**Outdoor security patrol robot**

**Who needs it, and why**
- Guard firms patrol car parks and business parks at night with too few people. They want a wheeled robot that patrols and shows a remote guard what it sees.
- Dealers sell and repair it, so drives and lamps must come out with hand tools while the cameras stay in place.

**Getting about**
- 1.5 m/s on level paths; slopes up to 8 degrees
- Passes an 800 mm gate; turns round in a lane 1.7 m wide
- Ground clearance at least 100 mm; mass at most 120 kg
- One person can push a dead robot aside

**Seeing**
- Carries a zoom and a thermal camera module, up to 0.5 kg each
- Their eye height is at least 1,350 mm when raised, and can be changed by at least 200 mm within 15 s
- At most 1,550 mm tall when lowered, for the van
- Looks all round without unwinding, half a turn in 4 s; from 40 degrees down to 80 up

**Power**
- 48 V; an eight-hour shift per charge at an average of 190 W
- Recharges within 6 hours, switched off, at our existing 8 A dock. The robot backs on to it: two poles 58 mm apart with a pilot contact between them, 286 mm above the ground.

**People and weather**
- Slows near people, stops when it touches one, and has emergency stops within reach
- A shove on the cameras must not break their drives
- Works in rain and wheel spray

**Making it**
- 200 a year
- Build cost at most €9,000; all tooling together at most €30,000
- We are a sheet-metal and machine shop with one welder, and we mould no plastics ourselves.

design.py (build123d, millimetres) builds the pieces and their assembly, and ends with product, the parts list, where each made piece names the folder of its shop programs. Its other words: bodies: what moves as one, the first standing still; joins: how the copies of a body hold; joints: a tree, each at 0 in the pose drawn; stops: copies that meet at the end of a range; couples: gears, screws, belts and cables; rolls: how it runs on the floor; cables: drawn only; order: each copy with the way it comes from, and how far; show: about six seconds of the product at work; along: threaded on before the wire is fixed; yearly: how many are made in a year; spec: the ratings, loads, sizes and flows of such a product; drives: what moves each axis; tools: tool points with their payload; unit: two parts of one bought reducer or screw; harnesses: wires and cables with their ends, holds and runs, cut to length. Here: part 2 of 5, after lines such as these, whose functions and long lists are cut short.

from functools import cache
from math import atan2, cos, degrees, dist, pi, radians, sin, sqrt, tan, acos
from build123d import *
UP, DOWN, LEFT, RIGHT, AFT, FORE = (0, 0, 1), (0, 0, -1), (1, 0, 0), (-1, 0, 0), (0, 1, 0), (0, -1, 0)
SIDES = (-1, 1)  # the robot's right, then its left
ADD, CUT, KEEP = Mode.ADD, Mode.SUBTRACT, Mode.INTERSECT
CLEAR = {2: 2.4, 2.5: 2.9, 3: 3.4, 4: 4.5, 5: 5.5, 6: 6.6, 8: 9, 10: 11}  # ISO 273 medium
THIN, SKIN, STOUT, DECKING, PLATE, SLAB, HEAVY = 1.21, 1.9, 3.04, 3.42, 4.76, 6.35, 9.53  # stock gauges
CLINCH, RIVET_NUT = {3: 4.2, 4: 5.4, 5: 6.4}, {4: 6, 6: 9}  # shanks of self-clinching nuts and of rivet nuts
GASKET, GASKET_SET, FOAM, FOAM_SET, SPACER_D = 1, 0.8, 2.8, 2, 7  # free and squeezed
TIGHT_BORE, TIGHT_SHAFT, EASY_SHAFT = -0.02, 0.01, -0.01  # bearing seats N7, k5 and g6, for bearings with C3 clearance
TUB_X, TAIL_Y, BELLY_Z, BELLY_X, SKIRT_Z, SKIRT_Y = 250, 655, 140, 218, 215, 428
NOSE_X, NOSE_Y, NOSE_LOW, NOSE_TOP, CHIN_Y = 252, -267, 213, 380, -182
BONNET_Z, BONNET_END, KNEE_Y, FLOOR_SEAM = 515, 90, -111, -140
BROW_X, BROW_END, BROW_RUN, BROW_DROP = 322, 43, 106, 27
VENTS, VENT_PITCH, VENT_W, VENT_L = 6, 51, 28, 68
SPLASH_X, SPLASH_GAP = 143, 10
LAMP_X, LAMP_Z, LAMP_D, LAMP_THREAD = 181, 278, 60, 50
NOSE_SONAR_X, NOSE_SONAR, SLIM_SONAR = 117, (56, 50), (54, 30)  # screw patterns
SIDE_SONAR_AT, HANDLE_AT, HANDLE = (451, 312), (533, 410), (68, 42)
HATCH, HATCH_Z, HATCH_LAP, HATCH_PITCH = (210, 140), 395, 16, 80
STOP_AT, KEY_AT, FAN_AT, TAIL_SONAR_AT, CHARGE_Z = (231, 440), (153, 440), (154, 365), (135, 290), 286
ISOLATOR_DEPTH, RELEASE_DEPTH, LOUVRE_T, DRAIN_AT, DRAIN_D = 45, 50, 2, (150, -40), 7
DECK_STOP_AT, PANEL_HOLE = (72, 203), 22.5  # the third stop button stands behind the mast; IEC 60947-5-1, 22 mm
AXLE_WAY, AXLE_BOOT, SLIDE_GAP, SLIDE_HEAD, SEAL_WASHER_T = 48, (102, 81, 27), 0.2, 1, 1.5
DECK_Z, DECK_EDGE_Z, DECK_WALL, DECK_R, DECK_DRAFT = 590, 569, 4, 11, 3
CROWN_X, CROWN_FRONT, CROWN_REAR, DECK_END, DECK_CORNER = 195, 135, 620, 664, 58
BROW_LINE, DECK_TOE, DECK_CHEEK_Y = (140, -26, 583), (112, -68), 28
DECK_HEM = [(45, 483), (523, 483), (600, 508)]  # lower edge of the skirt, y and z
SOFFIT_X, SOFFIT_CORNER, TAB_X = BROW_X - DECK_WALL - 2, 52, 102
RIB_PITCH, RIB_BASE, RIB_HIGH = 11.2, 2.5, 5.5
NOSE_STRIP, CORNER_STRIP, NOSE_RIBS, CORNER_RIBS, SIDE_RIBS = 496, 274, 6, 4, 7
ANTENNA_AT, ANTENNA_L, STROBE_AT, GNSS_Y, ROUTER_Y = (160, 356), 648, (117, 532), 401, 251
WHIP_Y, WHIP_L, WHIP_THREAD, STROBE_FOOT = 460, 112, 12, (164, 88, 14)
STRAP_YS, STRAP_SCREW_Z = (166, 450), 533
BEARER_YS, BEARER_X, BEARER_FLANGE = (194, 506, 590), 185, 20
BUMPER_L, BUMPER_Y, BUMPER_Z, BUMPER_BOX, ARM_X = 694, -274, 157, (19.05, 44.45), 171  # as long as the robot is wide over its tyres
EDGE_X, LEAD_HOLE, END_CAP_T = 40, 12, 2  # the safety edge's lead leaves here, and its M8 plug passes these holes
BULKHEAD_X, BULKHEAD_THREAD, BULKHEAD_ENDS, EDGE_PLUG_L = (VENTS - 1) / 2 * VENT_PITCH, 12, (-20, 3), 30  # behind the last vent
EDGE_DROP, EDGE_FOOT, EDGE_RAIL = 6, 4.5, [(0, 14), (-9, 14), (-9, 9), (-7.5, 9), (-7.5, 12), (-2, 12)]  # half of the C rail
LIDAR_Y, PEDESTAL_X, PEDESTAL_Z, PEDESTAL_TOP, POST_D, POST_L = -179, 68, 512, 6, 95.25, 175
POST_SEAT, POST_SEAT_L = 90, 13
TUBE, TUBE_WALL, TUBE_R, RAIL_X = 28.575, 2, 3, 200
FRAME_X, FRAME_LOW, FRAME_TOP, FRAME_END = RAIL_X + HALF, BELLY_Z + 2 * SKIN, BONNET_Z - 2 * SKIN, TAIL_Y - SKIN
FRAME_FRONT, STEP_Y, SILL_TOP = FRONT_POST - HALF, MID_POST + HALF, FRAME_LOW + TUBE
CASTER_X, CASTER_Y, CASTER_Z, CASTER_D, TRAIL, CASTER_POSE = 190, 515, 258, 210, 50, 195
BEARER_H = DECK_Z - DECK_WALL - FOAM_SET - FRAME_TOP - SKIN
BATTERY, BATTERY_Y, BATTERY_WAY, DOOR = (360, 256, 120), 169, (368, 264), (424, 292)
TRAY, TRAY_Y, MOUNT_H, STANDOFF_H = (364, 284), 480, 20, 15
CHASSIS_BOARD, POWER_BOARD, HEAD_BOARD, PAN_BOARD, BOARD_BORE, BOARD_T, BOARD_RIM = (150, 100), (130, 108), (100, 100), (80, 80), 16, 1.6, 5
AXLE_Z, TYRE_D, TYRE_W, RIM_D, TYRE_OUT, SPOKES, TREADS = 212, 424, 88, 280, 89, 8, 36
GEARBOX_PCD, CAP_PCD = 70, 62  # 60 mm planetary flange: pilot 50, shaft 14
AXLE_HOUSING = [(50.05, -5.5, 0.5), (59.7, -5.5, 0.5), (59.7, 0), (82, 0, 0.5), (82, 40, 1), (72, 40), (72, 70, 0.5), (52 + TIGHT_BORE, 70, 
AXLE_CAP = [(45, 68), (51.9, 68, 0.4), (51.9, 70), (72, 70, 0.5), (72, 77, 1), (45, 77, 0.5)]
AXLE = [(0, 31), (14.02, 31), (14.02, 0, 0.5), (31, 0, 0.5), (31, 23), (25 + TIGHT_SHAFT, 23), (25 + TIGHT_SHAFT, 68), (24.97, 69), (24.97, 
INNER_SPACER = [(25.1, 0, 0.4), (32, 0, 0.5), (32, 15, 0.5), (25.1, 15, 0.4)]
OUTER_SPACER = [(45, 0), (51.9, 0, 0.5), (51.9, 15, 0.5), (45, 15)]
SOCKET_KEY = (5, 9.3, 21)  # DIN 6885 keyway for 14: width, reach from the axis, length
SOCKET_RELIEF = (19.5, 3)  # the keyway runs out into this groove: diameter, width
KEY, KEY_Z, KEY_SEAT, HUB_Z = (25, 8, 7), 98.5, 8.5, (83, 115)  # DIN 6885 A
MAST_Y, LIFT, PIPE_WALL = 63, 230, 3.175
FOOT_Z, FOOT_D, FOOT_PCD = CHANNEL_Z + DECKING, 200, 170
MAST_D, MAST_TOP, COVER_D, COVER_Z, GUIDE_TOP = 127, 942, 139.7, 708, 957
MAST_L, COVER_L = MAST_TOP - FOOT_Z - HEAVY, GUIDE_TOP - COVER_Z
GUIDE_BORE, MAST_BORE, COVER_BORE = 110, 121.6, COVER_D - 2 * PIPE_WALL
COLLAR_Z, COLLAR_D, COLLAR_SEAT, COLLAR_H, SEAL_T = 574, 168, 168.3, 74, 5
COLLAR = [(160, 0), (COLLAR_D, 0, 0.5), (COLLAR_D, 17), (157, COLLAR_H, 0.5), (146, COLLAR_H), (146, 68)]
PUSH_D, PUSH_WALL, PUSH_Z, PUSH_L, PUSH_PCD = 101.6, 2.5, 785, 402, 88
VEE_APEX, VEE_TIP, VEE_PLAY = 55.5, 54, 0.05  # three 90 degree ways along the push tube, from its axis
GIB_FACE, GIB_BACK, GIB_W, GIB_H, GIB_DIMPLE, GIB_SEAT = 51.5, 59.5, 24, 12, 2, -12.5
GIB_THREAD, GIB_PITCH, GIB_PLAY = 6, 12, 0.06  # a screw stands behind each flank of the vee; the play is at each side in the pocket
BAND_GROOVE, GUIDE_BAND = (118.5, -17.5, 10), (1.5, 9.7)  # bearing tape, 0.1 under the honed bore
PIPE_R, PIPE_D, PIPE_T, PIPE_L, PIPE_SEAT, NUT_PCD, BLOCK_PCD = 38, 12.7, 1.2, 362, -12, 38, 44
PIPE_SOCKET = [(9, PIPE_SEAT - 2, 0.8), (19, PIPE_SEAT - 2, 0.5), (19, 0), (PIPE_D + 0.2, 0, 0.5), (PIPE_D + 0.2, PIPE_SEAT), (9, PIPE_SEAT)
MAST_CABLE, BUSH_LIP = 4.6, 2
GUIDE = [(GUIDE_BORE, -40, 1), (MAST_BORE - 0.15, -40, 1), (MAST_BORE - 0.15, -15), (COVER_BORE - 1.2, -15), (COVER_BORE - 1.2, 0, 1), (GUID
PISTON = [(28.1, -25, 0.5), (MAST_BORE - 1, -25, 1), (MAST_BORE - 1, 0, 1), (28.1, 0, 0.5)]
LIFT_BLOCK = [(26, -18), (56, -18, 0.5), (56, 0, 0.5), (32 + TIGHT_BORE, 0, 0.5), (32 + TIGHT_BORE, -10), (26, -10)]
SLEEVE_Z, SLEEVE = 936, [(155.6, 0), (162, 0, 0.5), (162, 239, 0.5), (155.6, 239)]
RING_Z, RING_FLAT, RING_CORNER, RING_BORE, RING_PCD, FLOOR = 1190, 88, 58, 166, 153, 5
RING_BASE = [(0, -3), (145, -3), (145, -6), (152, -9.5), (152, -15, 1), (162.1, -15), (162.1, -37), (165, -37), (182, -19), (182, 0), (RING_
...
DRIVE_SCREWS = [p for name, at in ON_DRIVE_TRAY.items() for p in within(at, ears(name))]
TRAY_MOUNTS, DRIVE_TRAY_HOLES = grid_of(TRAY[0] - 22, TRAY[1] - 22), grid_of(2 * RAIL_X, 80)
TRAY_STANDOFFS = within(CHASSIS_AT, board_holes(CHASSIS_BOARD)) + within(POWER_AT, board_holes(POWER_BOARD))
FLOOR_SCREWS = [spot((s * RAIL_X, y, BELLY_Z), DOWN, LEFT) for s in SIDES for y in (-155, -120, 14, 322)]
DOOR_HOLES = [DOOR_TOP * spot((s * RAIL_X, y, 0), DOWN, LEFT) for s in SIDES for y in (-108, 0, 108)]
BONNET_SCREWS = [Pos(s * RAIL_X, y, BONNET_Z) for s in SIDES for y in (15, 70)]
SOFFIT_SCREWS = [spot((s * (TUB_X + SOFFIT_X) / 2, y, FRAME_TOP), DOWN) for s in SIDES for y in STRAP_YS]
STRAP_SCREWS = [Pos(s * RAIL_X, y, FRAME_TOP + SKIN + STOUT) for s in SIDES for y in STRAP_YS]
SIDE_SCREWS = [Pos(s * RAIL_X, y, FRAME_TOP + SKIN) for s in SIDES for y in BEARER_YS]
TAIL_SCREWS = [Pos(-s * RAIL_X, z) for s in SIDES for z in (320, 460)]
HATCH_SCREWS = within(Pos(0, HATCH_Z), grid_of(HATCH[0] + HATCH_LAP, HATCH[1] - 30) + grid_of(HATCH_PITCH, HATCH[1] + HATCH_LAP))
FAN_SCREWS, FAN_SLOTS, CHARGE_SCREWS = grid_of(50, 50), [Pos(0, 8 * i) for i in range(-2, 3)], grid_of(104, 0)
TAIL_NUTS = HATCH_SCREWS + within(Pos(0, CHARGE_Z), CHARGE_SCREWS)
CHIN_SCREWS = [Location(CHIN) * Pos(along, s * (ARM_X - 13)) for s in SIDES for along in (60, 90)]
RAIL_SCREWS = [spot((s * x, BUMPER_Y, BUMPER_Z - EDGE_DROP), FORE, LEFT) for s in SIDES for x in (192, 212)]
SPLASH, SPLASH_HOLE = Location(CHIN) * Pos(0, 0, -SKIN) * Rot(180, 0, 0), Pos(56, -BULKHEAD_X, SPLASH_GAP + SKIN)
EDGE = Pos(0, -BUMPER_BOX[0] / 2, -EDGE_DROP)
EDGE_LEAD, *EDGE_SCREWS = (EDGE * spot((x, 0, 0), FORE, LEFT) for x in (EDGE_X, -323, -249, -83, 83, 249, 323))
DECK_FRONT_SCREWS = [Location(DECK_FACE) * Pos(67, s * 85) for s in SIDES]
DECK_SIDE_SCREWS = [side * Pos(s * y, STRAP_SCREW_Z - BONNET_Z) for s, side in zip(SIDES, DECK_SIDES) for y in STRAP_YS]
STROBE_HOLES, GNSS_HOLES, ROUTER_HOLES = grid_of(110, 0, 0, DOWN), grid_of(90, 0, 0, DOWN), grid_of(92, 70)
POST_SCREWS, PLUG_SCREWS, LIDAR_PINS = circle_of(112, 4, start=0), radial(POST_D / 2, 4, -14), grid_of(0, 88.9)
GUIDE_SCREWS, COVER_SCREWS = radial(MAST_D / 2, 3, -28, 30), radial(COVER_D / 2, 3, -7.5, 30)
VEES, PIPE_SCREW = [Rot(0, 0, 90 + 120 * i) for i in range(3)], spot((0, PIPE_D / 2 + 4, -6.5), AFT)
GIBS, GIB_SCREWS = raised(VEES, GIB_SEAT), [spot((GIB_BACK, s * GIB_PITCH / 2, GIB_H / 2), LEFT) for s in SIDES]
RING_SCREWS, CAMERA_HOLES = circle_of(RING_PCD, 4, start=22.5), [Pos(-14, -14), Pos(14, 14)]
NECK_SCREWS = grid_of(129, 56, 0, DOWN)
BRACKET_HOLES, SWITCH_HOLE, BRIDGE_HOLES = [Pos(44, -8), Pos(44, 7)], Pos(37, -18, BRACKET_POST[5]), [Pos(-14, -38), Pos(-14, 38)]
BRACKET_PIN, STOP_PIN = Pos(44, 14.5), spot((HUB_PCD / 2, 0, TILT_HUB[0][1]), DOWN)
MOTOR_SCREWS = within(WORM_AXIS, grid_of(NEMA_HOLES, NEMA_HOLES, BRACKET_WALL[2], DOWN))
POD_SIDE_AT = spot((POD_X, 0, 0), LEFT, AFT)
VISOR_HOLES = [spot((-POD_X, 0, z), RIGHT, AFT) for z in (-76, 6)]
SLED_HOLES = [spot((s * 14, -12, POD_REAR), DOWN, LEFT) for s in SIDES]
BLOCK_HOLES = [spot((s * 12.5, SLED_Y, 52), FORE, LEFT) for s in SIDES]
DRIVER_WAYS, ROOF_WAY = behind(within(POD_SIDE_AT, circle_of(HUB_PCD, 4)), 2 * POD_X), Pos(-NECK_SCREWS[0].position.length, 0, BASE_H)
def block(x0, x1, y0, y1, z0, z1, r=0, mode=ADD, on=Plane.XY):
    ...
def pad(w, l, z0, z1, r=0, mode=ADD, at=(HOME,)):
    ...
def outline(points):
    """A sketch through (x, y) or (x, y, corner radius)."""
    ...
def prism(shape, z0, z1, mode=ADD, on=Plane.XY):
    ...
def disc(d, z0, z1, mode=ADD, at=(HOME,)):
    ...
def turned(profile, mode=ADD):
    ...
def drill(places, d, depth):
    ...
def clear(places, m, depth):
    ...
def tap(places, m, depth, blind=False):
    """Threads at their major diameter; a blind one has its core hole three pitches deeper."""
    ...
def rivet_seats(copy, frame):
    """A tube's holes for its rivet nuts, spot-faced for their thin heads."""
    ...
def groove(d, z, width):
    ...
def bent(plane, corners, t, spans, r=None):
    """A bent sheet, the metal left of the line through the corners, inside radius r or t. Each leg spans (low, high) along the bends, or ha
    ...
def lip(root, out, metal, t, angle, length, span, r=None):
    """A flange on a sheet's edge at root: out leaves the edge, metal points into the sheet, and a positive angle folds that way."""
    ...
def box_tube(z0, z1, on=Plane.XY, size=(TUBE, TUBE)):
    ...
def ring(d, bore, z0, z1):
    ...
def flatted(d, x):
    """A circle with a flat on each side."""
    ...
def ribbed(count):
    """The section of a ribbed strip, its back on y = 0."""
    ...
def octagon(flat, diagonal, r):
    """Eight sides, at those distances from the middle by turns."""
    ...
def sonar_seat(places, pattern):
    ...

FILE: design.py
def make_bonnet():
    """Top, slope, nose and chin in one blank, with a brow over each wheel."""
    edge, floor = BROW_X - 2 * SKIN, BELLY_X - 4

    def both(rows):
        return [(s, -x, x) for s, x in rows]

    with BuildPart() as p:
        bent(Plane.YZ, BONNET_LINE, SKIN, [
            both([(0, TUB_X), (BONNET_END - BROW_END, TUB_X), (BONNET_END - BROW_END, edge), (300, edge)]),
            both([(0, edge), (BROW_RUN + 3, edge), (128, 278), (138, 266), (152, 258), (175, NOSE_X), (300, NOSE_X)]),
            (-NOSE_X, NOSE_X), both([(0, NOSE_X), (300, BELLY_X + 2)]), (-floor, floor)])
        for s in SIDES:
            top, run = (BROW_END - KNEE_Y - 4) / 2, (BROW_RUN - 4) / 2
            for root, half, metal, knee in (((s * edge, BROW_END - top, BONNET_Z), top, DOWN, -s), (SLOPE.from_local_coords((BROW_RUN - run, s * edge)), run, -SLOPE.z_dir, s)):
                lip(root, (s, 0, 0), metal, SKIN, 90, BROW_DROP, [(0, -half, half), (8, -half, half), (BROW_DROP, *sorted((knee * (half - 7), -knee * half)))])
        # The mast's notch, and the tab that the deck cover's face is screwed to
        rise = DECK_FACE.z_dir.get_angle(Vector(UP))
        root = DECK_TOE[1] + DECK_WALL / sin(radians(rise)) - SKIN * tan(radians(rise / 2))
        block(-TAB_X - 2, TAB_X + 2, root, BONNET_END, BONNET_Z - SKIN, BONNET_Z, mode=CUT)
        lip((0, root, BONNET_Z), AFT, DOWN, SKIN, -rise, 22, (-TAB_X, TAB_X))
        drill(DECK_FRONT_SCREWS, CLINCH[4], DECK_WALL + SKIN)
        block(10, 140, -64, 64, -SKIN, 0, 1, CUT, SLOPE)
        pad(VENT_L, VENT_W, -SKIN, 0, 8, CUT, [Location(CHIN) * Pos(50, (i - (VENTS - 1) / 2) * VENT_PITCH) for i in range(VENTS)])
        drill(LAMPS, LAMP_THREAD + 0.5, SKIN)
        sonar_seat(NOSE_SONARS, NOSE_SONAR)
        # Slots for the slide bushes: with bumper and lidar post off and the deck raised 25 on the mast, the bonnet draws off forward and bares drives and lamps
        for x, y, _ in (place.position for place in BONNET_SCREWS[::2]):
            block(x - 4, x + 4, y - 5, BONNET_END + 5, BONNET_Z - SKIN, BONNET_Z, 3, CUT)
        clear(FLOOR_SCREWS[::4], 4, 2 * SKIN)
        clear(CHIN_SCREWS, 6, SKIN)
    return p.part


def make_left_side_panel():
    top, front, rear = BONNET_Z - SKIN, NOSE_Y + SKIN + 0.5, FRAME_END - 0.3
    line = [(top, RAIL_X - 12), (top, TUB_X), (SKIRT_Z, TUB_X), (BELLY_Z, BELLY_X), (BELLY_Z, RAIL_X - 12)]
    with BuildPart() as p:
        bent(Plane.ZX, line, SKIN, [(FRAME_FRONT, rear), [(0, KNEE_Y - 2.5, rear), (top - NOSE_TOP + 1.5, front, rear), (400, front, rear)],
                                    [(0, front + 3, SKIRT_Y), (100, CHIN_Y + 6, STEP_Y - 2)], (CHIN_Y + 6, STEP_Y - 2)])
        # The axle housing's opening runs through the bend
        block(top - AXLE_Z - AXLE_WAY, 400, -AXLE_WAY, AXLE_WAY, -2 * SKIN, 1, AXLE_WAY - 4, CUT, leg(Plane.ZX, line, 1))
        block(-AXLE_WAY, 54, -AXLE_WAY, AXLE_WAY, -2 * SKIN, 1, AXLE_WAY - 2, CUT, leg(Plane.ZX, line, 2))
        sonar_seat(SIDE_SONARS[1:], SLIM_SONAR)
        pad(HANDLE[0] + 0.4, HANDLE[1] + 0.4, -SKIN, 0, 2, CUT, HANDLES[1:])
        clear(BONNET_SCREWS[2:] + STRAP_SCREWS[2:] + SIDE_SCREWS[2:] + FLOOR_SCREWS[4:], 4, 6)
        clear(DOOR_HOLES[3:], 6, SKIN)
    return p.part


def make_right_side_panel():
    with BuildPart() as p:
        mirror(make_left_side_panel(), Plane.YZ)
    return p.part


def make_belly_pan():
    low, floor, wide = BELLY_Z + SKIN, BELLY_X - 4, TUB_X - 3
    with BuildPart() as p:
        bent(Plane.YZ, [(FLOOR_SEAM + 0.5, low), (STEP_Y + 4, low), (STEP_Y + 4, CASTER_Z - 0.3)], SKIN,
             [(-floor, floor), [(0, -floor, floor), (SKIRT_Z - low, -wide, wide), (200, -wide, wide)]])
        clear(FLOOR_SCREWS[1:4] + FLOOR_SCREWS[5:], 4, 2 * SKIN)
        clear(DOOR_HOLES, 6, 2 * SKIN)
        pad(*BATTERY_WAY, SKIN, 2 * SKIN, 2, CUT, [DOOR_TOP])
        drill([Pos(s * DRAIN_AT[0], DRAIN_AT[1], low + SKIN) for s in SIDES], DRAIN_D, SKIN)
    return p.part


def make_tail_panel():
    with BuildPart() as p:
        block(-TUB_X, TUB_X, SKIRT_Z, FRAME_TOP, -SKIN, 0, 2)
        pad(*HATCH, -SKIN, 0, 10, CUT, [Pos(0, HATCH_Z)])
        pad(90.5, 26.5, -SKIN, 0, 2, CUT, [Pos(0, CHARGE_Z)])
        pad(40, 5, -SKIN, 0, 2, CUT, within(FANS, FAN_SLOTS))
        drill(STOPS + KEYS, PANEL_HOLE, SKIN)
        sonar_seat(TAIL_SONARS, SLIM_SONAR)
        clear(TAIL_SCREWS + within(FANS, FAN_SCREWS), 4, SKIN)
        drill(TAIL_NUTS, CLINCH[4], SKIN)
    return p.part


def make_splash_plate():  # air from the vents passes round it; spray and fingers do not
    with BuildPart() as p:
        bent(Plane.XZ, [(8, SPLASH_GAP), (87 - SPLASH_GAP, SPLASH_GAP), (87, 0), (105, 0)], SKIN, [(-SPLASH_X, SPLASH_X)] * 3)
        drill([SPLASH_HOLE], BULKHEAD_THREAD + 0.3, SKIN)
    return p.part


def make_hatch_gasket():
    with BuildPart() as p:
        pad(HATCH[0] + 2 * HATCH_LAP - 2, HATCH[1] + 2 * HATCH_LAP - 2, 0, FOAM, 11)
        pad(HATCH[0] + 2, HATCH[1] + 2, 0, FOAM, 11, CUT)
        disc(SPACER_D, 0, FOAM, CUT, seen_from(Pos(0, HATCH_Z), HATCH_SCREWS))
    return p.part


def make_rain_dam():  # leads what runs under the deck's front edge off over the brows
    with BuildPart() as p:
        slope = (DECK_CHEEK_Y - DECK_TOE[1]) / (BROW_X - DECK_TOE[0])
        prism([(x, DECK_TOE[1] + slope * (x - DECK_TOE[0]) + back) for x, back in ((TAB_X + 0.3, 10), (SOFFIT_X, 10), (SOFFIT_X, 17), (TAB_X + 0.3, 17))], 0, SEAL_T)
    return p.part


def make_antenna_plate():  # spreads a knock on the rod over the deck
    with BuildPart() as p:
        block(-68, 32, -60, 60, -STOUT, 0, 20)
        drill([HOME], 16.5, STOUT)
    return p.part


def make_hatch():
    with BuildPart() as p:
        pad(HATCH[0] + 2 * HATCH_LAP, HATCH[1] + 2 * HATCH_LAP, 0, SKIN, 12)
        clear(seen_from(Pos(0, HATCH_Z, -SKIN), HATCH_SCREWS), 4, SKIN)
    return p.part


def deck_facets():
    """The outer planes of the deck cover, their normals outward."""
    def through(a, b, c):
        normal = (Vector(b) - Vector(a)).cross(Vector(c) - Vector(a))
        return a, normal if normal.Z > 0 else -normal

    level, lean = polar(1, DECK_DRAFT)
    crown, edge = (CROWN_X, CROWN_FRONT, DECK_Z), (BROW_X - 3, CROWN_FRONT, DECK_EDGE_Z)
    middle = [((0, 0, DECK_Z), UP), through(crown, BROW_LINE, (0, *BROW_LINE[1:])), (DECK_FACE.origin, DECK_FACE.z_dir), ((0, DECK_END, BONNET_Z), (0, level, lean)),
              through((0, CROWN_REAR, DECK_Z), (1, CROWN_REAR, DECK_Z), (0, DECK_END - 3, DECK_EDGE_Z))]
    left = [through(crown, edge, (CROWN_X, CROWN_REAR, DECK_Z)), through(crown, edge, (BROW_LINE[0] + 20, *BROW_LINE[1:])),
            through((BROW_X, DECK_CHEEK_Y, BONNET_Z), (*DECK_TOE, BONNET_Z), BROW_LINE), ((BROW_X, 0, BONNET_Z), (level, 0, lean)),
            ((BROW_X, DECK_END - DECK_CORNER, BONNET_Z), (*polar(level, 45), lean))]
    right = [((-x, y, z), (-u, v, w)) for (x, y, z), (u, v, w) in left]
    return [Plane(origin=at, z_dir=way) for at, way in middle + left + right]


def deck_body(inset, low):
    """The solid under the cover's outside, or under its inside, down to low."""
    with BuildPart() as p:
        block(-400, 400, -250, 750, 420, 650)
        for facet in deck_facets():
            split(bisect_by=facet.offset(-DECK_R), keep=Keep.BOTTOM)
        offset(amount=DECK_R - inset, kind=Kind.ARC)
        split(bisect_by=Plane.XY.offset(low), keep=Keep.TOP)
    return p.part


DECK_TRIM = [(-200, BONNET_Z), (DECK_HEM[0][0], BONNET_Z), *DECK_HEM, (700, DECK_HEM[2][1])]
DECK_PORTS = ANTENNAS + STROBES + [Pos(0, GNSS_Y)]


def make_deck_cover():
    with BuildPart() as p:
        add(deck_body(0, 470))
        add(deck_body(DECK_WALL, 460), mode=CUT)
        prism([*DECK_TRIM, (700, 450), (-200, 450)], -400, 400, CUT, Plane.YZ)
        drill([DECK * Pos(0, MAST_Y)], COLLAR_SEAT, 30)
        drill(within(DECK, DECK_PORTS), 16.5, DECK_WALL)
        drill([WHIP], WHIP_THREAD + 0.5, DECK_WALL)
        drill([DECK_STOP], PANEL_HOLE, DECK_WALL)
        clear(within(DECK, behind(within(STROBES, STROBE_HOLES) + within(Pos(0, GNSS_Y), GNSS_HOLES), 0) + within(Pos(0, ROUTER_Y), ROUTER_HOLES)), 4, DECK_WALL)
        clear(DECK_FRONT_SCREWS + DECK_SIDE_SCREWS, 4, DECK_WALL + 1)
    return p.part


def make_soffit():  # closes the deck's overhang against wheel spray
    with BuildPart() as p:
        prism([(TUB_X + 0.5, BROW_END + 2, 2), (SOFFIT_X, BROW_END + 2, 2), (SOFFIT_X, TAIL_Y - SOFFIT_CORNER, 5), (SOFFIT_X - SOFFIT_CORNER, TAIL_Y, 5), (TUB_X + 0.5, TAIL_Y, 2)], 0, SKIN)
        clear(seen_from(Pos(0, 0, FRAME_TOP), SOFFIT_SCREWS[2:]), 4, SKIN)
    return p.part


def make_deck_strap():
    low = FRAME_TOP + SKIN
    x0, x1 = (BROW_X - DECK_WALL / cos(radians(DECK_DRAFT)) - (low + z - BONNET_Z) * tan(radians(DECK_DRAFT)) for z in (0, 34))
    own = Pos(0, STRAP_YS[0], low)
    with BuildPart() as p:
        bent(Plane.XZ, [(-x1, 34), (-x0, 0), (x0, 0), (x1, 34)], STOUT, [(-15, 15)] * 3)
        clear(seen_from(own, STRAP_SCREWS[::2]), 4, STOUT)
        drill(seen_from(own, DECK_SIDE_SCREWS[::2] + SOFFIT_SCREWS[::2]), CLINCH[4], 10)
    return p.part


def make_deck_bearer():  # a Z section from rail to rail under the crown
    y, top, foot = BEARER_FLANGE / 2, BEARER_H - SKIN, RAIL_X + 12
    with BuildPart() as p:
        bent(Plane.YZ, [(-3 * y, top), (-y, top), (-y, 0), (y, 0)], SKIN,
             [(-BEARER_X, BEARER_X), [(along, -x, x) for along, x in ((0, BEARER_X), (12, BEARER_X), (top - 12, foot), (top, foot))], (-foot, foot)])
        clear(grid_of(2 * RAIL_X, 0, SKIN), 4, SKIN)
    return p.part


def make_deck_pad():
    with BuildPart() as p:
        pad(2 * BEARER_X, BEARER_FLANGE - 2 * SKIN, 0, FOAM)
    return p.part


def make_nose_strip():
    with BuildPart() as p:
        prism(ribbed(NOSE_RIBS), -NOSE_STRIP / 2, NOSE_STRIP / 2, on=Plane.YZ)
    return p.part


def make_corner_strip():
    with BuildPart() as p:
        prism(ribbed(CORNER_RIBS), -CORNER_STRIP / 2, CORNER_STRIP / 2, on=Plane.YZ)
    return p.part


STRIP_DROP, STRIP_RISE = BONNET_Z - DECK_HEM[0][1], DECK_HEM[2][1] - DECK_HEM[0][1]


def make_left_side_strip():
    (front, _), (knee, _), (rear, _) = DECK_HEM
    with BuildPart() as p:
        prism(ribbed(SIDE_RIBS), front, rear, on=Plane.YZ)
        prism([(knee, 0), (rear, 0), (rear, STRIP_RISE)], 0, RIB_HIGH, CUT)
        drill([Pos(y, STRAP_SCREW_Z - BONNET_Z + STRIP_DROP, RIB_HIGH) for y in STRAP_YS], 12, RIB_HIGH)
    return p.part


def make_right_side_strip():
    with BuildPart() as p:
        mirror(make_left_side_strip(), Plane.YZ)
    return p.part


def make_left_bumper_arm():
    root, low, high = BUMPER_Y + 2 * STOUT, BUMPER_Z - 19, BUMPER_Z + 17
    with BuildPart() as p:
        heel = [tuple(CHIN.from_local_coords((along, 0, off)))[1:] for along, off in ((102, 14), (102, 2 * STOUT), (48, 2 * STOUT), (48, 10))]
        prism([(root, high), (root, low), *heel], ARM_X, ARM_X + STOUT, on=Plane.YZ)
        lip(CHIN.from_local_coords((75, ARM_X + STOUT, 2 * STOUT)), -CHIN.z_dir, RIGHT, STOUT, 90, 27, (-27, 27))
        lip((ARM_X, root, (low + high) / 2), FORE, LEFT, STOUT, 90, 52, ((low - high) / 2, (high - low) / 2))
        clear(raised(CHIN_SCREWS[2:], STOUT), 6, STOUT)
        drill(RAIL_SCREWS[2:], CLINCH[5], STOUT)
    return p.part


def make_right_bumper_arm():
    with BuildPart() as p:
        mirror(make_left_bumper_arm(), Plane.YZ)
    return p.part


def make_bumper_rail():
    with BuildPart() as p:
        box_tube(END_CAP_T - BUMPER_L / 2, BUMPER_L / 2 - END_CAP_T, Plane.YZ, BUMPER_BOX)
        clear(raised(seen_from(BUMPER, RAIL_SCREWS), TUBE_WALL), 5, TUBE_WALL)
        drill(raised(seen_from(BUMPER, RAIL_SCREWS), BUMPER_BOX[0]), 10.5, TUBE_WALL)  # driver's way
        drill([EDGE_LEAD], LEAD_HOLE, BUMPER_BOX[0])
        rivet_seats("Bumper rail-1", BUMPER)
    return p.part


def both_halves(half):
    return half + [(q[0], -q[1], *q[2:]) for q in half[::-1]]


def make_edge_rail():
    back = -EDGE_RAIL[-1][0]
    with BuildPart() as p:
        prism(both_halves(EDGE_RAIL), -BUMPER_L / 2, BUMPER_L / 2, on=Plane.YZ)
        clear(raised(seen_from(EDGE, EDGE_SCREWS), back), 4, back)
        drill(raised(seen_from(EDGE, [EDGE_LEAD]), back), LEAD_HOLE + 4, back)
    return p.part


def make_pedestal():
    x = PEDESTAL_X
    with BuildPart() as p:
        prism([(-x, -x, 8), (x, -x, 8), (x, 62), (-x, 62)], -130, 0)
        for z in (-13 - i * RIB_PITCH for i in range(7)):
            loft([Pos(0, 0, z + up) * outline([(-x - out, -x - out, 8 + out), (x + out, -x - out, 8 + out), (x + out, 22 - x), (-x - out, 22 - x)])
                  for up, out in ((-5, -0.5), (-1.5, 3), (1.5, 3), (5, -0.5))], ruled=True)
        block(4 - x, x - 4, 4 - x, 80, -130, -PEDESTAL_TOP, 4, CUT)
        split(bisect_by=Plane(PEDESTAL.inverse() * Location(SLOPE)).offset(0.5), keep=Keep.TOP)  # the gap to the bonnet is caulked
        split(bisect_by=Plane.XY.offset(-112.5), keep=Keep.TOP)  # a land in place of a feather edge
        drill([HOME], 76, PEDESTAL_TOP)
        drill(POST_SCREWS, SPACER_D + 0.5, PEDESTAL_TOP)
    return p.part


def make_post_foot():
    with BuildPart() as p:
        ring(128, 76, 0, PLATE)
        clear(raised(POST_SCREWS, PLATE), 4, PLATE)
    return p.part


def make_lidar_post():
    with BuildPart() as p:
        ring(POST_D, POST_D - 2 * PIPE_WALL, 0, POST_L)
        disc(POST_SEAT, POST_L - POST_SEAT_L, POST_L, CUT)
        clear(seen_from(POST, within(LIDAR, PLUG_SCREWS)), 4, 5)
    return p.part


def make_post_plug():
    with BuildPart() as p:
        turned(POST_PLUG)
        tap(PLUG_SCREWS, 4, 12, blind=True)
        drill(LIDAR_PINS, 4 + TIGHT_BORE, 5.5)
        drill([Pos(25, 0)], 24, 20)
    return p.part


def make_lidar_cap():
    with BuildPart() as p:
        turned(LIDAR_CAP)
    return p.part


# ======== Trays and boards
def make_electronics_tray():
    with BuildPart() as p:
        pad(*TRAY, -STOUT, 0, 6)
        clear(TRAY_MOUNTS, 5, STOUT)
        drill(TRAY_SCREWS, CLINCH[4], EAR + STOUT)
        tap(TRAY_STANDOFFS, 3, STOUT)
    return p.part


def make_drive_tray():
    with BuildPart() as p:
        pad(2 * RAIL_X + 22, 100, -STOUT, 0, 6)
        block(-90, 90, -84, 0, -STOUT, 0, 6)  # the brake resistors stand on this tongue, in the air from the vents
        clear(DRIVE_TRAY_HOLES, 4, STOUT)
        drill(DRIVE_SCREWS, CLINCH[4], EAR + STOUT)
    return p.part


def bare_board(size):
    pad(*size, 0, BOARD_T)
    drill(board_holes(size, BOARD_T), 3.2, BOARD_T)


def make_chassis_board():
    with BuildPart() as p:
        bare_board(CHASSIS_BOARD)
    return p.part


def make_power_board():
    with BuildPart() as p:
        bare_board(POWER_BOARD)
    return p.part


def make_head_board():
    with BuildPart() as p:
        bare_board(HEAD_BOARD)
        disc(BOARD_BORE, 0, BOARD_T, CUT)
    return p.part


def make_pan_board():
    with BuildPart() as p:
        bare_board(PAN_BOARD)
        disc(BOARD_BORE, 0, BOARD_T, CUT)
    return p.part


# ======== Wheel drive
def make_axle_housing():
    with BuildPart() as p:
        turned(AXLE_HOUSING)
        tap(circle_of(GEARBOX_PCD, 4, 0, DOWN), 5, 12, blind=True)
        tap(circle_of(CAP_PCD, 4, 70), 4, 10.5, blind=True)
    return p.part


def make_axle_cap():
    with BuildPart() as p:
        turned(AXLE_CAP)
        clear(circle_of(CAP_PCD, 4, 77), 4, 7)
    return p.part


def key_outline():
    with BuildSketch() as sketch:
        with Locations((0, KEY_Z)):
            SlotOverall(*KEY[:2], rotation=90)
    return sketch.sketch


def make_axle():
    with BuildPart() as p:
        turned(AXLE)
        block(0, SOCKET_KEY[1], -SOCKET_KEY[0] / 2, SOCKET_KEY[0] / 2, 0, SOCKET_KEY[2], mode=CUT)
        disc(SOCKET_RELIEF[0], SOCKET_KEY[2], SOCKET_KEY[2] + SOCKET_RELIEF[1], CUT)
        prism(key_outline(), KEY_SEAT, 14, CUT, Plane.YZ)
        tap([Pos(0, 0, 114)], 8, 18, blind=True)
    return p.part


def make_inner_spacer():
    with BuildPart() as p:
        turned(INNER_SPACER)
    return p.part


def make_outer_spacer():
    with BuildPart() as p:
        turned(OUTER_SPACER)
    return p.part


def make_wheel_washer():
    with BuildPart() as p:
        ring(38, CLEAR[8], 0, PLATE)
    return p.part


# ======== Mast
def make_mast_foot():
    with BuildPart() as p:
        ring(FOOT_D, 26, 0, HEAVY)
        clear(circle_of(FOOT_PCD, 6, HEAVY, start=0), 8, HEAVY)
        tap(circle_of(BLOCK_PCD, 4, HEAVY, start=0), 4, HEAVY)
        drill([Pos(0, PIPE_R, HEAVY)], PIPE_D + 0.8, HEAVY)
    return p.part


def make_mast_tube():
    with BuildPart() as p:
        ring(MAST_D, MAST_BORE, 0, MAST_L)
        clear(seen_from(MAST_TUBE, within(GUIDE_AT, GUIDE_SCREWS)), 4, 5)
    return p.part

def make_cover_tube():
    with BuildPart() as p:
        ring(COVER_D, COVER_BORE, 0, COVER_L)
        clear(seen_from(COVER_TUBE, within(GUIDE_AT, COVER_SCREWS)), 4, 5)
    return p.part


def make_cable_pipe():  # shields the mast cable from the screw
    with BuildPart() as p:
        ring(PIPE_D, PIPE_D - 2 * PIPE_T, PIPE_SEAT + BUSH_LIP, PIPE_L)
    return p.part


def make_pipe_socket():  # with its set screw slack, pipe, screw, piston and push tube draw out of the mast together
    with BuildPart() as p:
        turned(PIPE_SOCKET)
        tap([PIPE_SCREW], 4, 8)
    return p.part


def make_coil_guard():  # keeps the coiled cable off the lead screw
    with BuildPart() as p:
        disc(PUSH_D - 2 * PUSH_WALL - 2, -STOUT, 0)
        disc(15, -STOUT, 0, CUT, circle_of(PUSH_PCD, 4))
        pad(15, 15, -STOUT, 0, mode=CUT, at=[Rot(0, 0, 45 + 90 * i) * Pos(PUSH_PCD / 2 + 7.5, 0) for i in range(4)])
        drill([Pos(0, PIPE_R)], PIPE_D + 0.1, STOUT)
    return p.part


def make_lift_block():
    with BuildPart() as p:
        turned(LIFT_BLOCK)
        tap(circle_of(BLOCK_PCD, 4, -18, DOWN), 4, 11, blind=True)
        clear(circle_of(BLOCK_PCD, 4, start=0), 4, 18)
        drill(circle_of(BLOCK_PCD, 4, -18, DOWN, 0), 7.6, 6)
    return p.part


def gib_pocket():
    y = GIB_W / 2 + GIB_PLAY
    return outline([(GIB_FACE - 3, -y, 2.5), (GIB_BACK + 0.8, -y, 2.5), (GIB_BACK + 0.8, y, 2.5), (GIB_FACE - 3, y, 2.5)])


def make_guide_ring():
    with BuildPart() as p:
        turned(GUIDE)
        for place in VEES:
            prism(gib_pocket(), GIB_SEAT, 0, CUT, Plane(place))
        tap(GUIDE_SCREWS + COVER_SCREWS, 4, 25)
        tap(within(GIBS, raised(GIB_SCREWS, 8)), GIB_THREAD, 8)
    return p.part


def gib_section():
    apex, y = VEE_APEX + VEE_PLAY, GIB_W / 2
    return outline([(apex, 0, 1.7), *both_halves([(GIB_FACE, GIB_FACE - apex), (GIB_FACE, -y), (GIB_BACK, -y, 2.5)])])


def make_gib():  # its two screws set it up to the vee and, standing in its dimples, keep it in the pocket
    with BuildPart() as p:
        prism(gib_section(), 0, GIB_H)
        drill(GIB_SCREWS, GIB_THREAD + 0.2, GIB_DIMPLE)
    return p.part


def make_piston():
    with BuildPart() as p:
        turned(PISTON)
        groove(*BAND_GROOVE)
        clear(circle_of(PUSH_PCD, 4), 5, 25)
        tap(circle_of(NUT_PCD, 4, -25, DOWN), 5, 14, blind=True)
        drill([Pos(0, PIPE_R)], PIPE_D + 1.3, 25)
    return p.part


def push_tube_section():
    """A tube with three vee ways outside and four screw ribs inside."""
    vee = outline(both_halves([(r, r - VEE_APEX) for r in (PUSH_D / 2 - 1, VEE_TIP)]))
    with BuildSketch() as sketch:
        Circle(PUSH_D / 2)
        with Locations(*VEES):
            add(vee)
        Circle(PUSH_D / 2 - PUSH_WALL, mode=CUT)
        with PolarLocations(PUSH_PCD / 2, 4, 45):
            add(outline([(-5.5, -5.5, 3), (5.5, -5.5), (5.5, 5.5), (-5.5, 5.5, 3)]))
    return sketch.sketch


def make_push_tube():
    with BuildPart() as p:
        prism(push_tube_section(), 0, PUSH_L)
        tap(circle_of(PUSH_PCD, 4, 0, DOWN) + circle_of(PUSH_PCD, 4, PUSH_L), 5, 12, blind=True)
    return p.part


def make_stop_washer():
    with BuildPart() as p:
        ring(22, CLEAR[5], 0, STOUT)
    return p.part


def make_collar():
    with BuildPart() as p:
        turned(COLLAR)
    return p.part


def make_collar_seal():
    with BuildPart() as p:
        ring(157, MAST_D - 4, 0, SEAL_T)  # stretched onto the mast
    return p.part


def make_sleeve():
    with BuildPart() as p:
        turned(SLEEVE)
    return p.part


RING_OUTLINE, CABLE_HOLE = octagon(RING_FLAT, RING_FLAT, RING_CORNER), Pos(0, 30)


def make_ring_base():
    with BuildPart() as p:
        turned(RING_BASE)
        groove(*RING_GROOVE)
        prism(RING_OUTLINE, -40, 10, KEEP)
        clear(circle_of(PUSH_PCD, 4, FLOOR), 5, 8)
        tap(raised(RING_SCREWS, FLOOR), 5, 9, blind=True)
        tap(raised(within(VIDEO_HUB, ears("Video hub")), FLOOR), 4, 14)
        drill(raised([CABLE_HOLE], FLOOR), 12.5, 8)
    return p.part


def ring_casting(stock=0):
    """Eight facets that flare into the square flange."""
    with BuildPart() as p:
        square = octagon(FLANGE / 2, 122, 10)
        prism(RING_OUTLINE, -stock, FLARE_Z)
        loft([Pos(0, 0, FLARE_Z) * outline(RING_OUTLINE), Pos(0, 0, FLANGE_Z) * outline(square)], ruled=True)
        prism(square, FLANGE_Z, RING_H)
        disc(SEAL_BAND[0], -stock, SEAL_BAND[1], CUT)
        disc(RING_BORE, SEAL_BAND[1], RING_H, CUT)
        pad(HEAD_SEAT - 2 * stock, HEAD_SEAT - 2 * stock, RING_H - SEAT_DEPTH + stock, RING_H, BASE_CORNER, CUT)
        for turn in range(4):
            block(RING_PCD / 2 - 7, RING_BORE / 2 + 3, -7, 7, FLOOR - stock, FLOOR + 7, 3, on=Plane(Rot(0, 0, 22.5 + 90 * turn)))
    return p.part


def make_camera_ring():
    with BuildPart() as p:
        add(ring_casting())
        turned([(0, 0), *SEAL_BORE, (0, FLOOR)], CUT)
        block(-RING_DRAIN / 2, RING_DRAIN / 2, 0, FLANGE, RING_H - SEAT_DEPTH, RING_H, mode=CUT)  # drains the head's seat to the rear
        drill(radial(RING_FLAT + 1, 8, WINDOW_Z), WINDOW_D, WINDOW_T + 1)
        drill(radial(RING_FLAT, 8, WINDOW_Z), PORT_D, 10)
        drill(radial(RING_FLAT, 1, MIC_Z, -90), 4.2, 8)
        clear(raised(RING_SCREWS, FLOOR + 7), 5, 7)
        tap(grid_of(HEAD_BOLTS, HEAD_BOLTS, RING_H - SEAT_DEPTH), 8, 18, blind=True)
    return p.part


def make_camera_carrier():
    root = 58 - 2 * SKIN
    with BuildPart() as p:
        prism([(x, y) for x, y, _ in octagon(root, root - 1, 0)], 0, SKIN)
        for angle in (0, 90, 180, 270):
            lip((*polar(root, angle), 0), (*polar(1, angle), 0), UP, SKIN, 90, WINDOW_Z - FLOOR + 19, (-19, 19))
        drill(within(RING_CAMERAS, [Pos(0, 4)]), 16, SKIN)
        tap(within(RING_CAMERAS, CAMERA_HOLES), 2, SKIN)
        clear(within(VIDEO_HUB, ears("Video hub")), 4, EAR + SKIN)
        clear(circle_of(PUSH_PCD, 4, SKIN), 5, SKIN)
        drill(raised([CABLE_HOLE], SKIN), 20, SKIN)
    return p.part


# ======== Pan and tilt
def base_casting(stock=0):
    """A cup on a square foot, with the bearing boss and three posts under its roof."""
    drive = BASE.inverse() * PAN_DRIVE
    with BuildPart() as p:
        pad(BASE_FOOT, BASE_FOOT, -stock, BASE_FOOT_T, BASE_CORNER)
        disc(BASE_D, 0, BASE_H + stock)
        disc(BASE_BORE, -stock, BASE_ROOF, CUT)
        disc(62, BOSS_Z - stock, BASE_ROOF)
        disc(12, BOSS_Z - BASE_ROOF, stock, at=within(drive, BRIDGE_HOLES))
        block(38.5, 49.5, -21, 19.5, BOSS_Z - BASE_ROOF, stock, 5, on=Plane(drive))
        disc(BOSS_BORE, 0, BASE_H + stock, CUT)
    return p.part


def make_pan_base():
    with BuildPart() as p:
        add(base_casting())
        turned([*PAN_SEAT, (BOSS_BORE, BASE_H)], CUT)
        clear(grid_of(HEAD_BOLTS, HEAD_BOLTS, BASE_FOOT_T), 8, BASE_FOOT_T)
        tap(seen_from(BASE, within(PAN_DRIVE, BRACKET_HOLES + BRIDGE_HOLES)), 4, 9, blind=True)
        drill(seen_from(BASE, [PAN_DRIVE * BRACKET_PIN]), 3 + TIGHT_BORE, 4.5)
        tap(circle_of(RETAINER_PCD, 3, BASE_H), 3, 8, blind=True)
        drill([ROOF_WAY], DRIVER_WAY, BASE_H - BASE_ROOF)  # to the neck screws, so that the body lifts off the head board
    return p.part


def make_head_gasket():
    with BuildPart() as p:
        pad(BASE_FOOT, BASE_FOOT, -GASKET, 0, BASE_CORNER)
        drill([HOME], RING_BORE - 2, GASKET)
        clear(grid_of(HEAD_BOLTS, HEAD_BOLTS), 8, GASKET)
    return p.part


def make_pan_spacer():
    with BuildPart() as p:
        turned(PAN_SPACER)
    return p.part


def make_pan_sleeve():
    with BuildPart() as p:
        turned(PAN_SLEEVE)
    return p.part


def make_bearing_retainer():
    with BuildPart() as p:
        ring(65, 43.5, 0, THIN)
        clear(circle_of(RETAINER_PCD, 3, THIN), 3, THIN)
    return p.part


def keyway(wheel):
    """The way for the pressure ring's pin, open at the threaded end."""
    width, floor, start = KEYWAY
    block(-width / 2, width / 2, start, CLUTCH_END + 3, floor, CLUTCH_SEAT, 1.5, CUT, Plane(wheel * Location(Plane.YZ)))


def make_pan_shaft():
    with BuildPart() as p:
        turned(PAN_SHAFT)
        groove(*CLIP_GROOVE)
        keyway(TABLE.inverse() * WORM_WHEELS[0])
        clear(circle_of(SHAFT_PCD, 4, 13), 4, 7)
    return p.part


def make_turntable():
    with BuildPart() as p:
        ring(TABLE_D, 44, 0, SLAB)
        clear(NECK_SCREWS, 4, SLAB)
        tap(circle_of(SHAFT_PCD, 4, SLAB), 4, SLAB)
        tap(board_holes(HEAD_BOARD, SLAB), 3, SLAB)
    return p.part


def make_slip_ring_bridge():
    with BuildPart() as p:
        prism([(x, y, 4) for x, y in ((-56, -7), (-10, -56), (7, -56), (14, -19), (22, -9), (56, -7), (56, 7), (7, 56), (-10, 56), (-56, 7))], 0, STOUT)
        disc(22.4, 0, STOUT, CUT)
        clear(raised(BRIDGE_HOLES, STOUT), 4, STOUT)
        tap(circle_of(SLIP_PCD, 3, STOUT, start=60) + within(PAN_BOARD_AT, board_holes(PAN_BOARD, STOUT)), 3, STOUT)
    return p.part


BARREL_ENDS = [spot((0, 0, 0), (s, 0, 0), UP) for s in SIDES]
SEAM, SEAT = SEAM_Z - TILT_Z, TABLE_Z + SLAB - TILT_Z


def head_skin(stock=0):
    """The T: a barrel across a neck, with a band at its foot."""
    with BuildPart() as p:
        turned([(0, SEAM - stock), (BAND_D, SEAM - stock), (BAND_D, SEAM + 20), (NECK_D, SEAM + 26), (NECK_D, 0), (0, 0)])
        disc(BARREL_D, -BARREL_X - stock, BARREL_X + stock, at=BARREL_ENDS[:1])
        for s in SIDES:
            prism([(s * (BARREL_D / 2 - 0.6), 0), (s * (BARREL_D / 2 + 1), 1.6), (s * (BARREL_D / 2 + 1), -1.6)], -100, 100, CUT, Plane.YZ)
    return p.part


def head_cores(stock=0, reach=0):
    """The room inside the T, as the neck's core and the barrel's; the screw lugs are grooves in them."""
    with BuildPart() as lugs:
        for place in NECK_SCREWS:
            x, y, _ = place.position
            pad(30, 12, SEAT - stock, 0, 5, at=[Pos(x + 9 * x / abs(x), y)])
    with BuildPart() as neck:
        disc(NECK_BORE, SEAM, 0)
        disc(BAND_BORE - 2 * stock, SEAM - stock - reach, SEAT - stock)
        add(lugs.part, mode=CUT)
    with BuildPart() as barrel:
        disc(BARREL_BORE, -COVER_X - stock, COVER_X + stock, at=BARREL_ENDS[:1])
        for turn in range(4):
            block(COVER_PCD / 2 - 5.5, BARREL_D, -5.5, 5.5, -BARREL_X, BARREL_X, 5, CUT, Plane(BARREL_ENDS[0] * Rot(0, 0, 45 + 90 * turn)))
        disc(COVER_SEAT - 2 * stock, COVER_X + stock, BARREL_X + stock + reach, at=BARREL_ENDS)
    return neck.part, barrel.part


def make_head_body():
    with BuildPart() as p:
        add(head_skin())
        for core in head_cores():
            add(core, mode=CUT)
        for end in BARREL_ENDS:
            block(-BARREL_D / 2 - 1, 0, -BARREL_D, BARREL_D, BARREL_X - BARREL_STEP, BARREL_X, mode=CUT, on=Plane(end))
        disc(COVER_MOUTH, BARREL_X - BARREL_STEP, BARREL_X, CUT, BARREL_ENDS)
        with Locations(*raised(BARREL_ENDS, BARREL_X - BARREL_STEP - COVER_LEAD / 2)):
            Cone(COVER_SEAT / 2, COVER_MOUTH / 2, COVER_LEAD, mode=CUT)
        tap(within(Pos(0, 0, SEAT), NECK_SCREWS), 4, 11, blind=True)
        tap(within(BARREL_ENDS, circle_of(COVER_PCD, 4, COVER_X)), 4, 9.5, blind=True)
    return p.part


def stop_slot():
    """The arc in which the tilt hub's pin runs; its ends are the tilt's stops."""
    r, (low, high) = HUB_PCD / 2, TILT_RANGE
    slack = degrees((STOP_SLOT - STOP_PIN_D) / 2 / r)
    with BuildSketch() as sketch:
        SlotArc(Edge.make_circle(r, start_angle=180 + low + slack, end_angle=180 + high - slack), STOP_SLOT)
    return sketch.sketch


def make_side_cover():
    with BuildPart() as p:
        turned(SIDE_COVER)
        groove(*COVER_GROOVE)
        prism(stop_slot(), 0, STOP_DEPTH, CUT)
        clear(circle_of(COVER_PCD, 4, 8), 4, 8)
        tap(seen_from(SIDE_COVERS[0], within(TILT_DRIVE, BRACKET_HOLES)), 4, 9, blind=True)
        drill(seen_from(SIDE_COVERS[0], [TILT_DRIVE * BRACKET_PIN]), 3 + TIGHT_BORE, 4.5)
    return p.part


WIRE_PORTS, SHAFT_FLATS = [spot((12, 0, z), LEFT) for z in (10, 42)], [(9, -98, -90), (9, 90, 98)]


def make_tilt_shaft():
    with BuildPart() as p:
        turned(TILT_SHAFT)
        for sizes in SHAFT_GROOVES:
            groove(*sizes)
        for x, z0, z1 in SHAFT_FLATS:
            block(x, 20, -10, 10, z0, z1, mode=CUT)
        keyway(Pos(0, 0, TILT_WHEEL_Z))
        drill(WIRE_PORTS, 10.5, 12)
    return p.part


HUB_SCREW, WORM_SCREW = spot((17.3, 0, 6), LEFT), spot((6, 0, 15), LEFT)
CLUTCH_PIN, MAGNET_SEAT = (radial(CLUTCH_D / 2, 1, PRESSURE_RING_T / 2, angle)[0] for angle in (0, HOME_ANGLE))
NUT_SCREW, *SPANNER_HOLES = radial(CLUTCH_D / 2, 4, CLUTCH_NUT_T / 2, 135)


def make_tilt_hub():
    with BuildPart() as p:
        turned(TILT_HUB)
        tap(circle_of(HUB_PCD, 4), 4, 8)
        tap([HUB_SCREW], 6, 10)
        drill([STOP_PIN], STOP_PIN_D + TIGHT_BORE, 5)
    return p.part


def bracket_outline():
    (x0, x1, y0, y1, *_), (ear, _, wall, *_) = BRACKET_FOOT, BRACKET_WALL
    return outline([(x0, y0), (x1, y0), (x1, y1), (ear, y1), (ear, wall), (x0, wall, 7)])


def make_worm_bracket():  # it swings on its dowel, within the wide screw holes, to take up the backlash
    with BuildPart() as p:
        prism(bracket_outline(), *BRACKET_FOOT[4:])
        block(*BRACKET_WALL)
        block(*BRACKET_POST)
        disc(NEMA_PILOT + 0.1, BRACKET_WALL[2], MOTOR_FACE, CUT, [WORM_AXIS])
        block(0, WORM_X, BRACKET_WALL[2], MOTOR_FACE, WORM_Z - WHEEL_SLOT / 2, WORM_Z + WHEEL_SLOT / 2, mode=CUT)
        disc(13 + TIGHT_BORE / 2, *BRACKET_POST[2:4], CUT, [WORM_AXIS])  # two F695 bearings, whose flanges take the worm's thrust
        clear(MOTOR_SCREWS, 3, 4)
        drill(raised(BRACKET_HOLES, BRACKET_FOOT[5]), 4.8, BRACKET_FOOT[5])
        drill(raised([BRACKET_PIN], BRACKET_FOOT[5]), 3.02, BRACKET_FOOT[5])
        tap([SWITCH_HOLE], 2.5, 6, blind=True)
    return p.part


def make_worm():  # single start, right hand, case-hardened where it meshes
    root, over, (d, z, _) = WORM_ROOT / 2, WORM_TIP / 2 + 0.2, WORM_RELIEF
    wide = WORM_GAP / 2 + (over - root) * tan(radians(20))
    gap = Plane.XZ * outline([(root, -WORM_GAP / 2), (over, -wide), (over, wide), (root, WORM_GAP / 2)])
    one_turn = Solid.sweep(gap.face(), Wire([Edge.make_helix(LEAD, LEAD, root)]), is_frenet=True)
    with BuildPart() as p:
        turned(WORM)
        groove(*WORM_RELIEF)
        turned([(d, z), (d + 6, z), (d + 6, z - 3)], CUT)
        for turn in range(-4, 4):
            add(Pos(0, 0, turn * LEAD) * one_turn, mode=CUT)
        tap([WORM_SCREW], 3, 6)
        tap([spot((0, 0, WORM[0][1]), DOWN)], 2.5, 5.5, blind=True)
    return p.part


def tooth_gap(z, addendum, stock=0):
    """What a hob of the worm's size leaves at z from the wheel's middle: each point of its flank cuts as its normal passes the pitch point."""
    rise, slope = LEAD / 2 / pi, tan(radians(20))

    def flank(x, side):
        r = sqrt(x * x + z * z)
        along = side * ((LEAD / 2 + BACKLASH) / 2 - stock - (r - WORM_D / 2) * slope) + rise * atan2(z, x)
        touch = (x - WORM_X + WHEEL_D / 2) / (side * slope * x / r + rise * z / r ** 2)
        return polar(dist((x, 0), (WORM_X, touch)), degrees(atan2(touch, WORM_X - x) - (touch - along) / (WHEEL_D / 2)))

    deepest = sqrt((WORM_D / 2 + addendum * MODULE) ** 2 - z * z)
    falling, rising = ([flank(deepest - depth * MODULE, side) for depth in (0, 1.3, 2.6)] for side in SIDES)
    with BuildSketch(Plane.XY.offset(z)) as sketch:
        with BuildLine():
            ThreePointArc(*falling)
            ThreePointArc(falling[0], (WORM_X - deepest, (falling[0][1] + rising[0][1]) / 2), rising[0])
            ThreePointArc(*rising)
            Line(rising[2], falling[2])
        make_face()
    return sketch.sketch


def make_worm_wheel():  # its throated flanks take the worm along lines 5 long on two teeth: 270 MPa at 4.5 N m; packed with gear grease
    twist = degrees(WHEEL_W * tan(radians(LEAD_ANGLE)) / (WHEEL_D / 2))
    with BuildPart() as gap:
        loft([Pos(0, 0, s * WHEEL_W / 2) * Rot(0, 0, s * twist / 2) * tooth_gap(0, 1.25, FLANK_STOCK) for s in SIDES], ruled=True)
        loft([tooth_gap(i * WHEEL_W / 5, 1.2) for i in range(-2, 3)])
    with BuildPart() as p:
        turned(WORM_WHEEL)
        with PolarLocations(0, TEETH, 180 / TEETH):
            add(gap.part, mode=CUT)
    return p.part


def make_pressure_ring():  # its pin keys it to the shaft, so the home magnet stays true after a slip
    with BuildPart() as p:
        turned(PRESSURE_RING)
        drill([CLUTCH_PIN], 3 + TIGHT_BORE, 6)
        drill([MAGNET_SEAT], 4.1, 2.3)
    return p.part


def make_clutch_nut():
    with BuildPart() as p:
        turned(CLUTCH_NUT)
        tap([NUT_SCREW], 3, 6)
        drill(SPANNER_HOLES, 3.2, 2)
    return p.part


# ======== Camera pods
def pod_section(ways=True):
    """A tube with four screw ribs, and grooves in which the sled slides, whichever side is up."""
    reach, thick = SLED_LIP
    with BuildSketch() as sketch:
        add(flatted(POD_D, POD_X))
        add(flatted(POD_D - 2 * POD_WALL, POD_X - POD_SIDE), mode=CUT)
        if ways:
            with Locations(*[(s * (reach + 6), up * y) for s in SIDES for up in SIDES for y in (SLED_Y - thick / 2, SLED_Y + SLED_WAY + thick / 2)]):
                Rectangle(12, thick)
            add(flatted(POD_D, POD_X), mode=KEEP)
        for place in grid_of(*RIB_AT):
            with Locations(Pos(place.position) * Rot(0, 0, degrees(atan2(place.position.Y, place.position.X))) * Pos(4.5, 0)):
                RectangleRounded(16, 7, 2.5)
    return sketch.sketch


def make_camera_housing():
    with BuildPart() as p:
        prism(pod_section(), TUBE_REAR, TUBE_FRONT)
        tap(grid_of(*RIB_AT, TUBE_FRONT) + grid_of(*RIB_AT, TUBE_REAR, DOWN), 3, 8, blind=True)
        drill([POD_SIDE_AT], HUB_HOLE, POD_SIDE)
        clear(within(POD_SIDE_AT, circle_of(HUB_PCD, 4)), 4, POD_SIDE)
        drill(DRIVER_WAYS, DRIVER_WAY, POD_SIDE)  # plugged, under the visor
        tap(VISOR_HOLES, 3, POD_SIDE)
    return p.part


def make_housing_gasket():
    with BuildPart() as p:
        prism(pod_section(ways=False), 0, GASKET)
        clear(grid_of(*RIB_AT, GASKET), 3, GASKET)
    return p.part


def make_hub_gasket():
    with BuildPart() as p:
        ring(TILT_HUB[1][0], HUB_HOLE, -GASKET, 0)
        clear(circle_of(HUB_PCD, 4), 4, GASKET)
    return p.part


def glass_seat():
    seat = flatted(*GLASS_SEAT)
    return seat.face().fillet_2d(4, seat.vertices())


def make_bezel():
    seat = BEZEL_T - GLASS_T
    with BuildPart() as p:
        prism(flatted(POD_D, POD_X), 0, BEZEL_T)
        prism(glass_seat(), seat, BEZEL_T, CUT)
        disc(APERTURE, 0, seat, CUT)
        drill(grid_of(*RIB_AT, seat), 6.4, 2)
        clear(grid_of(*RIB_AT, seat), 3, seat)
        drill([Pos(0, WIPER_Y, seat)], 4.1, seat)
        drill([Pos(0, WIPER_Y, seat)], 6.5, 1.9)
    return p.part


def make_thermal_mask():
    """A black plate, flush round the germanium; it is taped on, and peels off the bezel's screws."""
    with BuildPart() as p:
        prism(flatted(GLASS_D, GLASS_X), 0, STOUT)
        disc(PANE_D + 0.4, 0, STOUT, CUT)
    return p.part


def make_rear_cap():
    with BuildPart() as p:
        prism(flatted(POD_D, POD_X), -STOUT, 0)
        clear(grid_of(*RIB_AT) + behind(seen_from(Pos(0, 0, POD_REAR), SLED_HOLES), 0), 3, STOUT)
    return p.part


def make_sled():
    with BuildPart() as p:
        bent(Plane.YZ, [(SLED_Y, 80), (SLED_Y, POD_REAR), (0, POD_REAR)], SKIN, [[(along, -x, x) for along, x in ((0, SLED_X - 3), (6, SLED_X), (165, SLED_X), (172, 33), (200, 33))], (-33, 33)])
        block(-35, 12, -8, 8, SLED_Y, SLED_Y + SKIN, 6, CUT, Plane.ZX)
        drill(SLED_HOLES, CLINCH[3], SKIN)
        clear(BLOCK_HOLES, 3, SKIN)
    return p.part
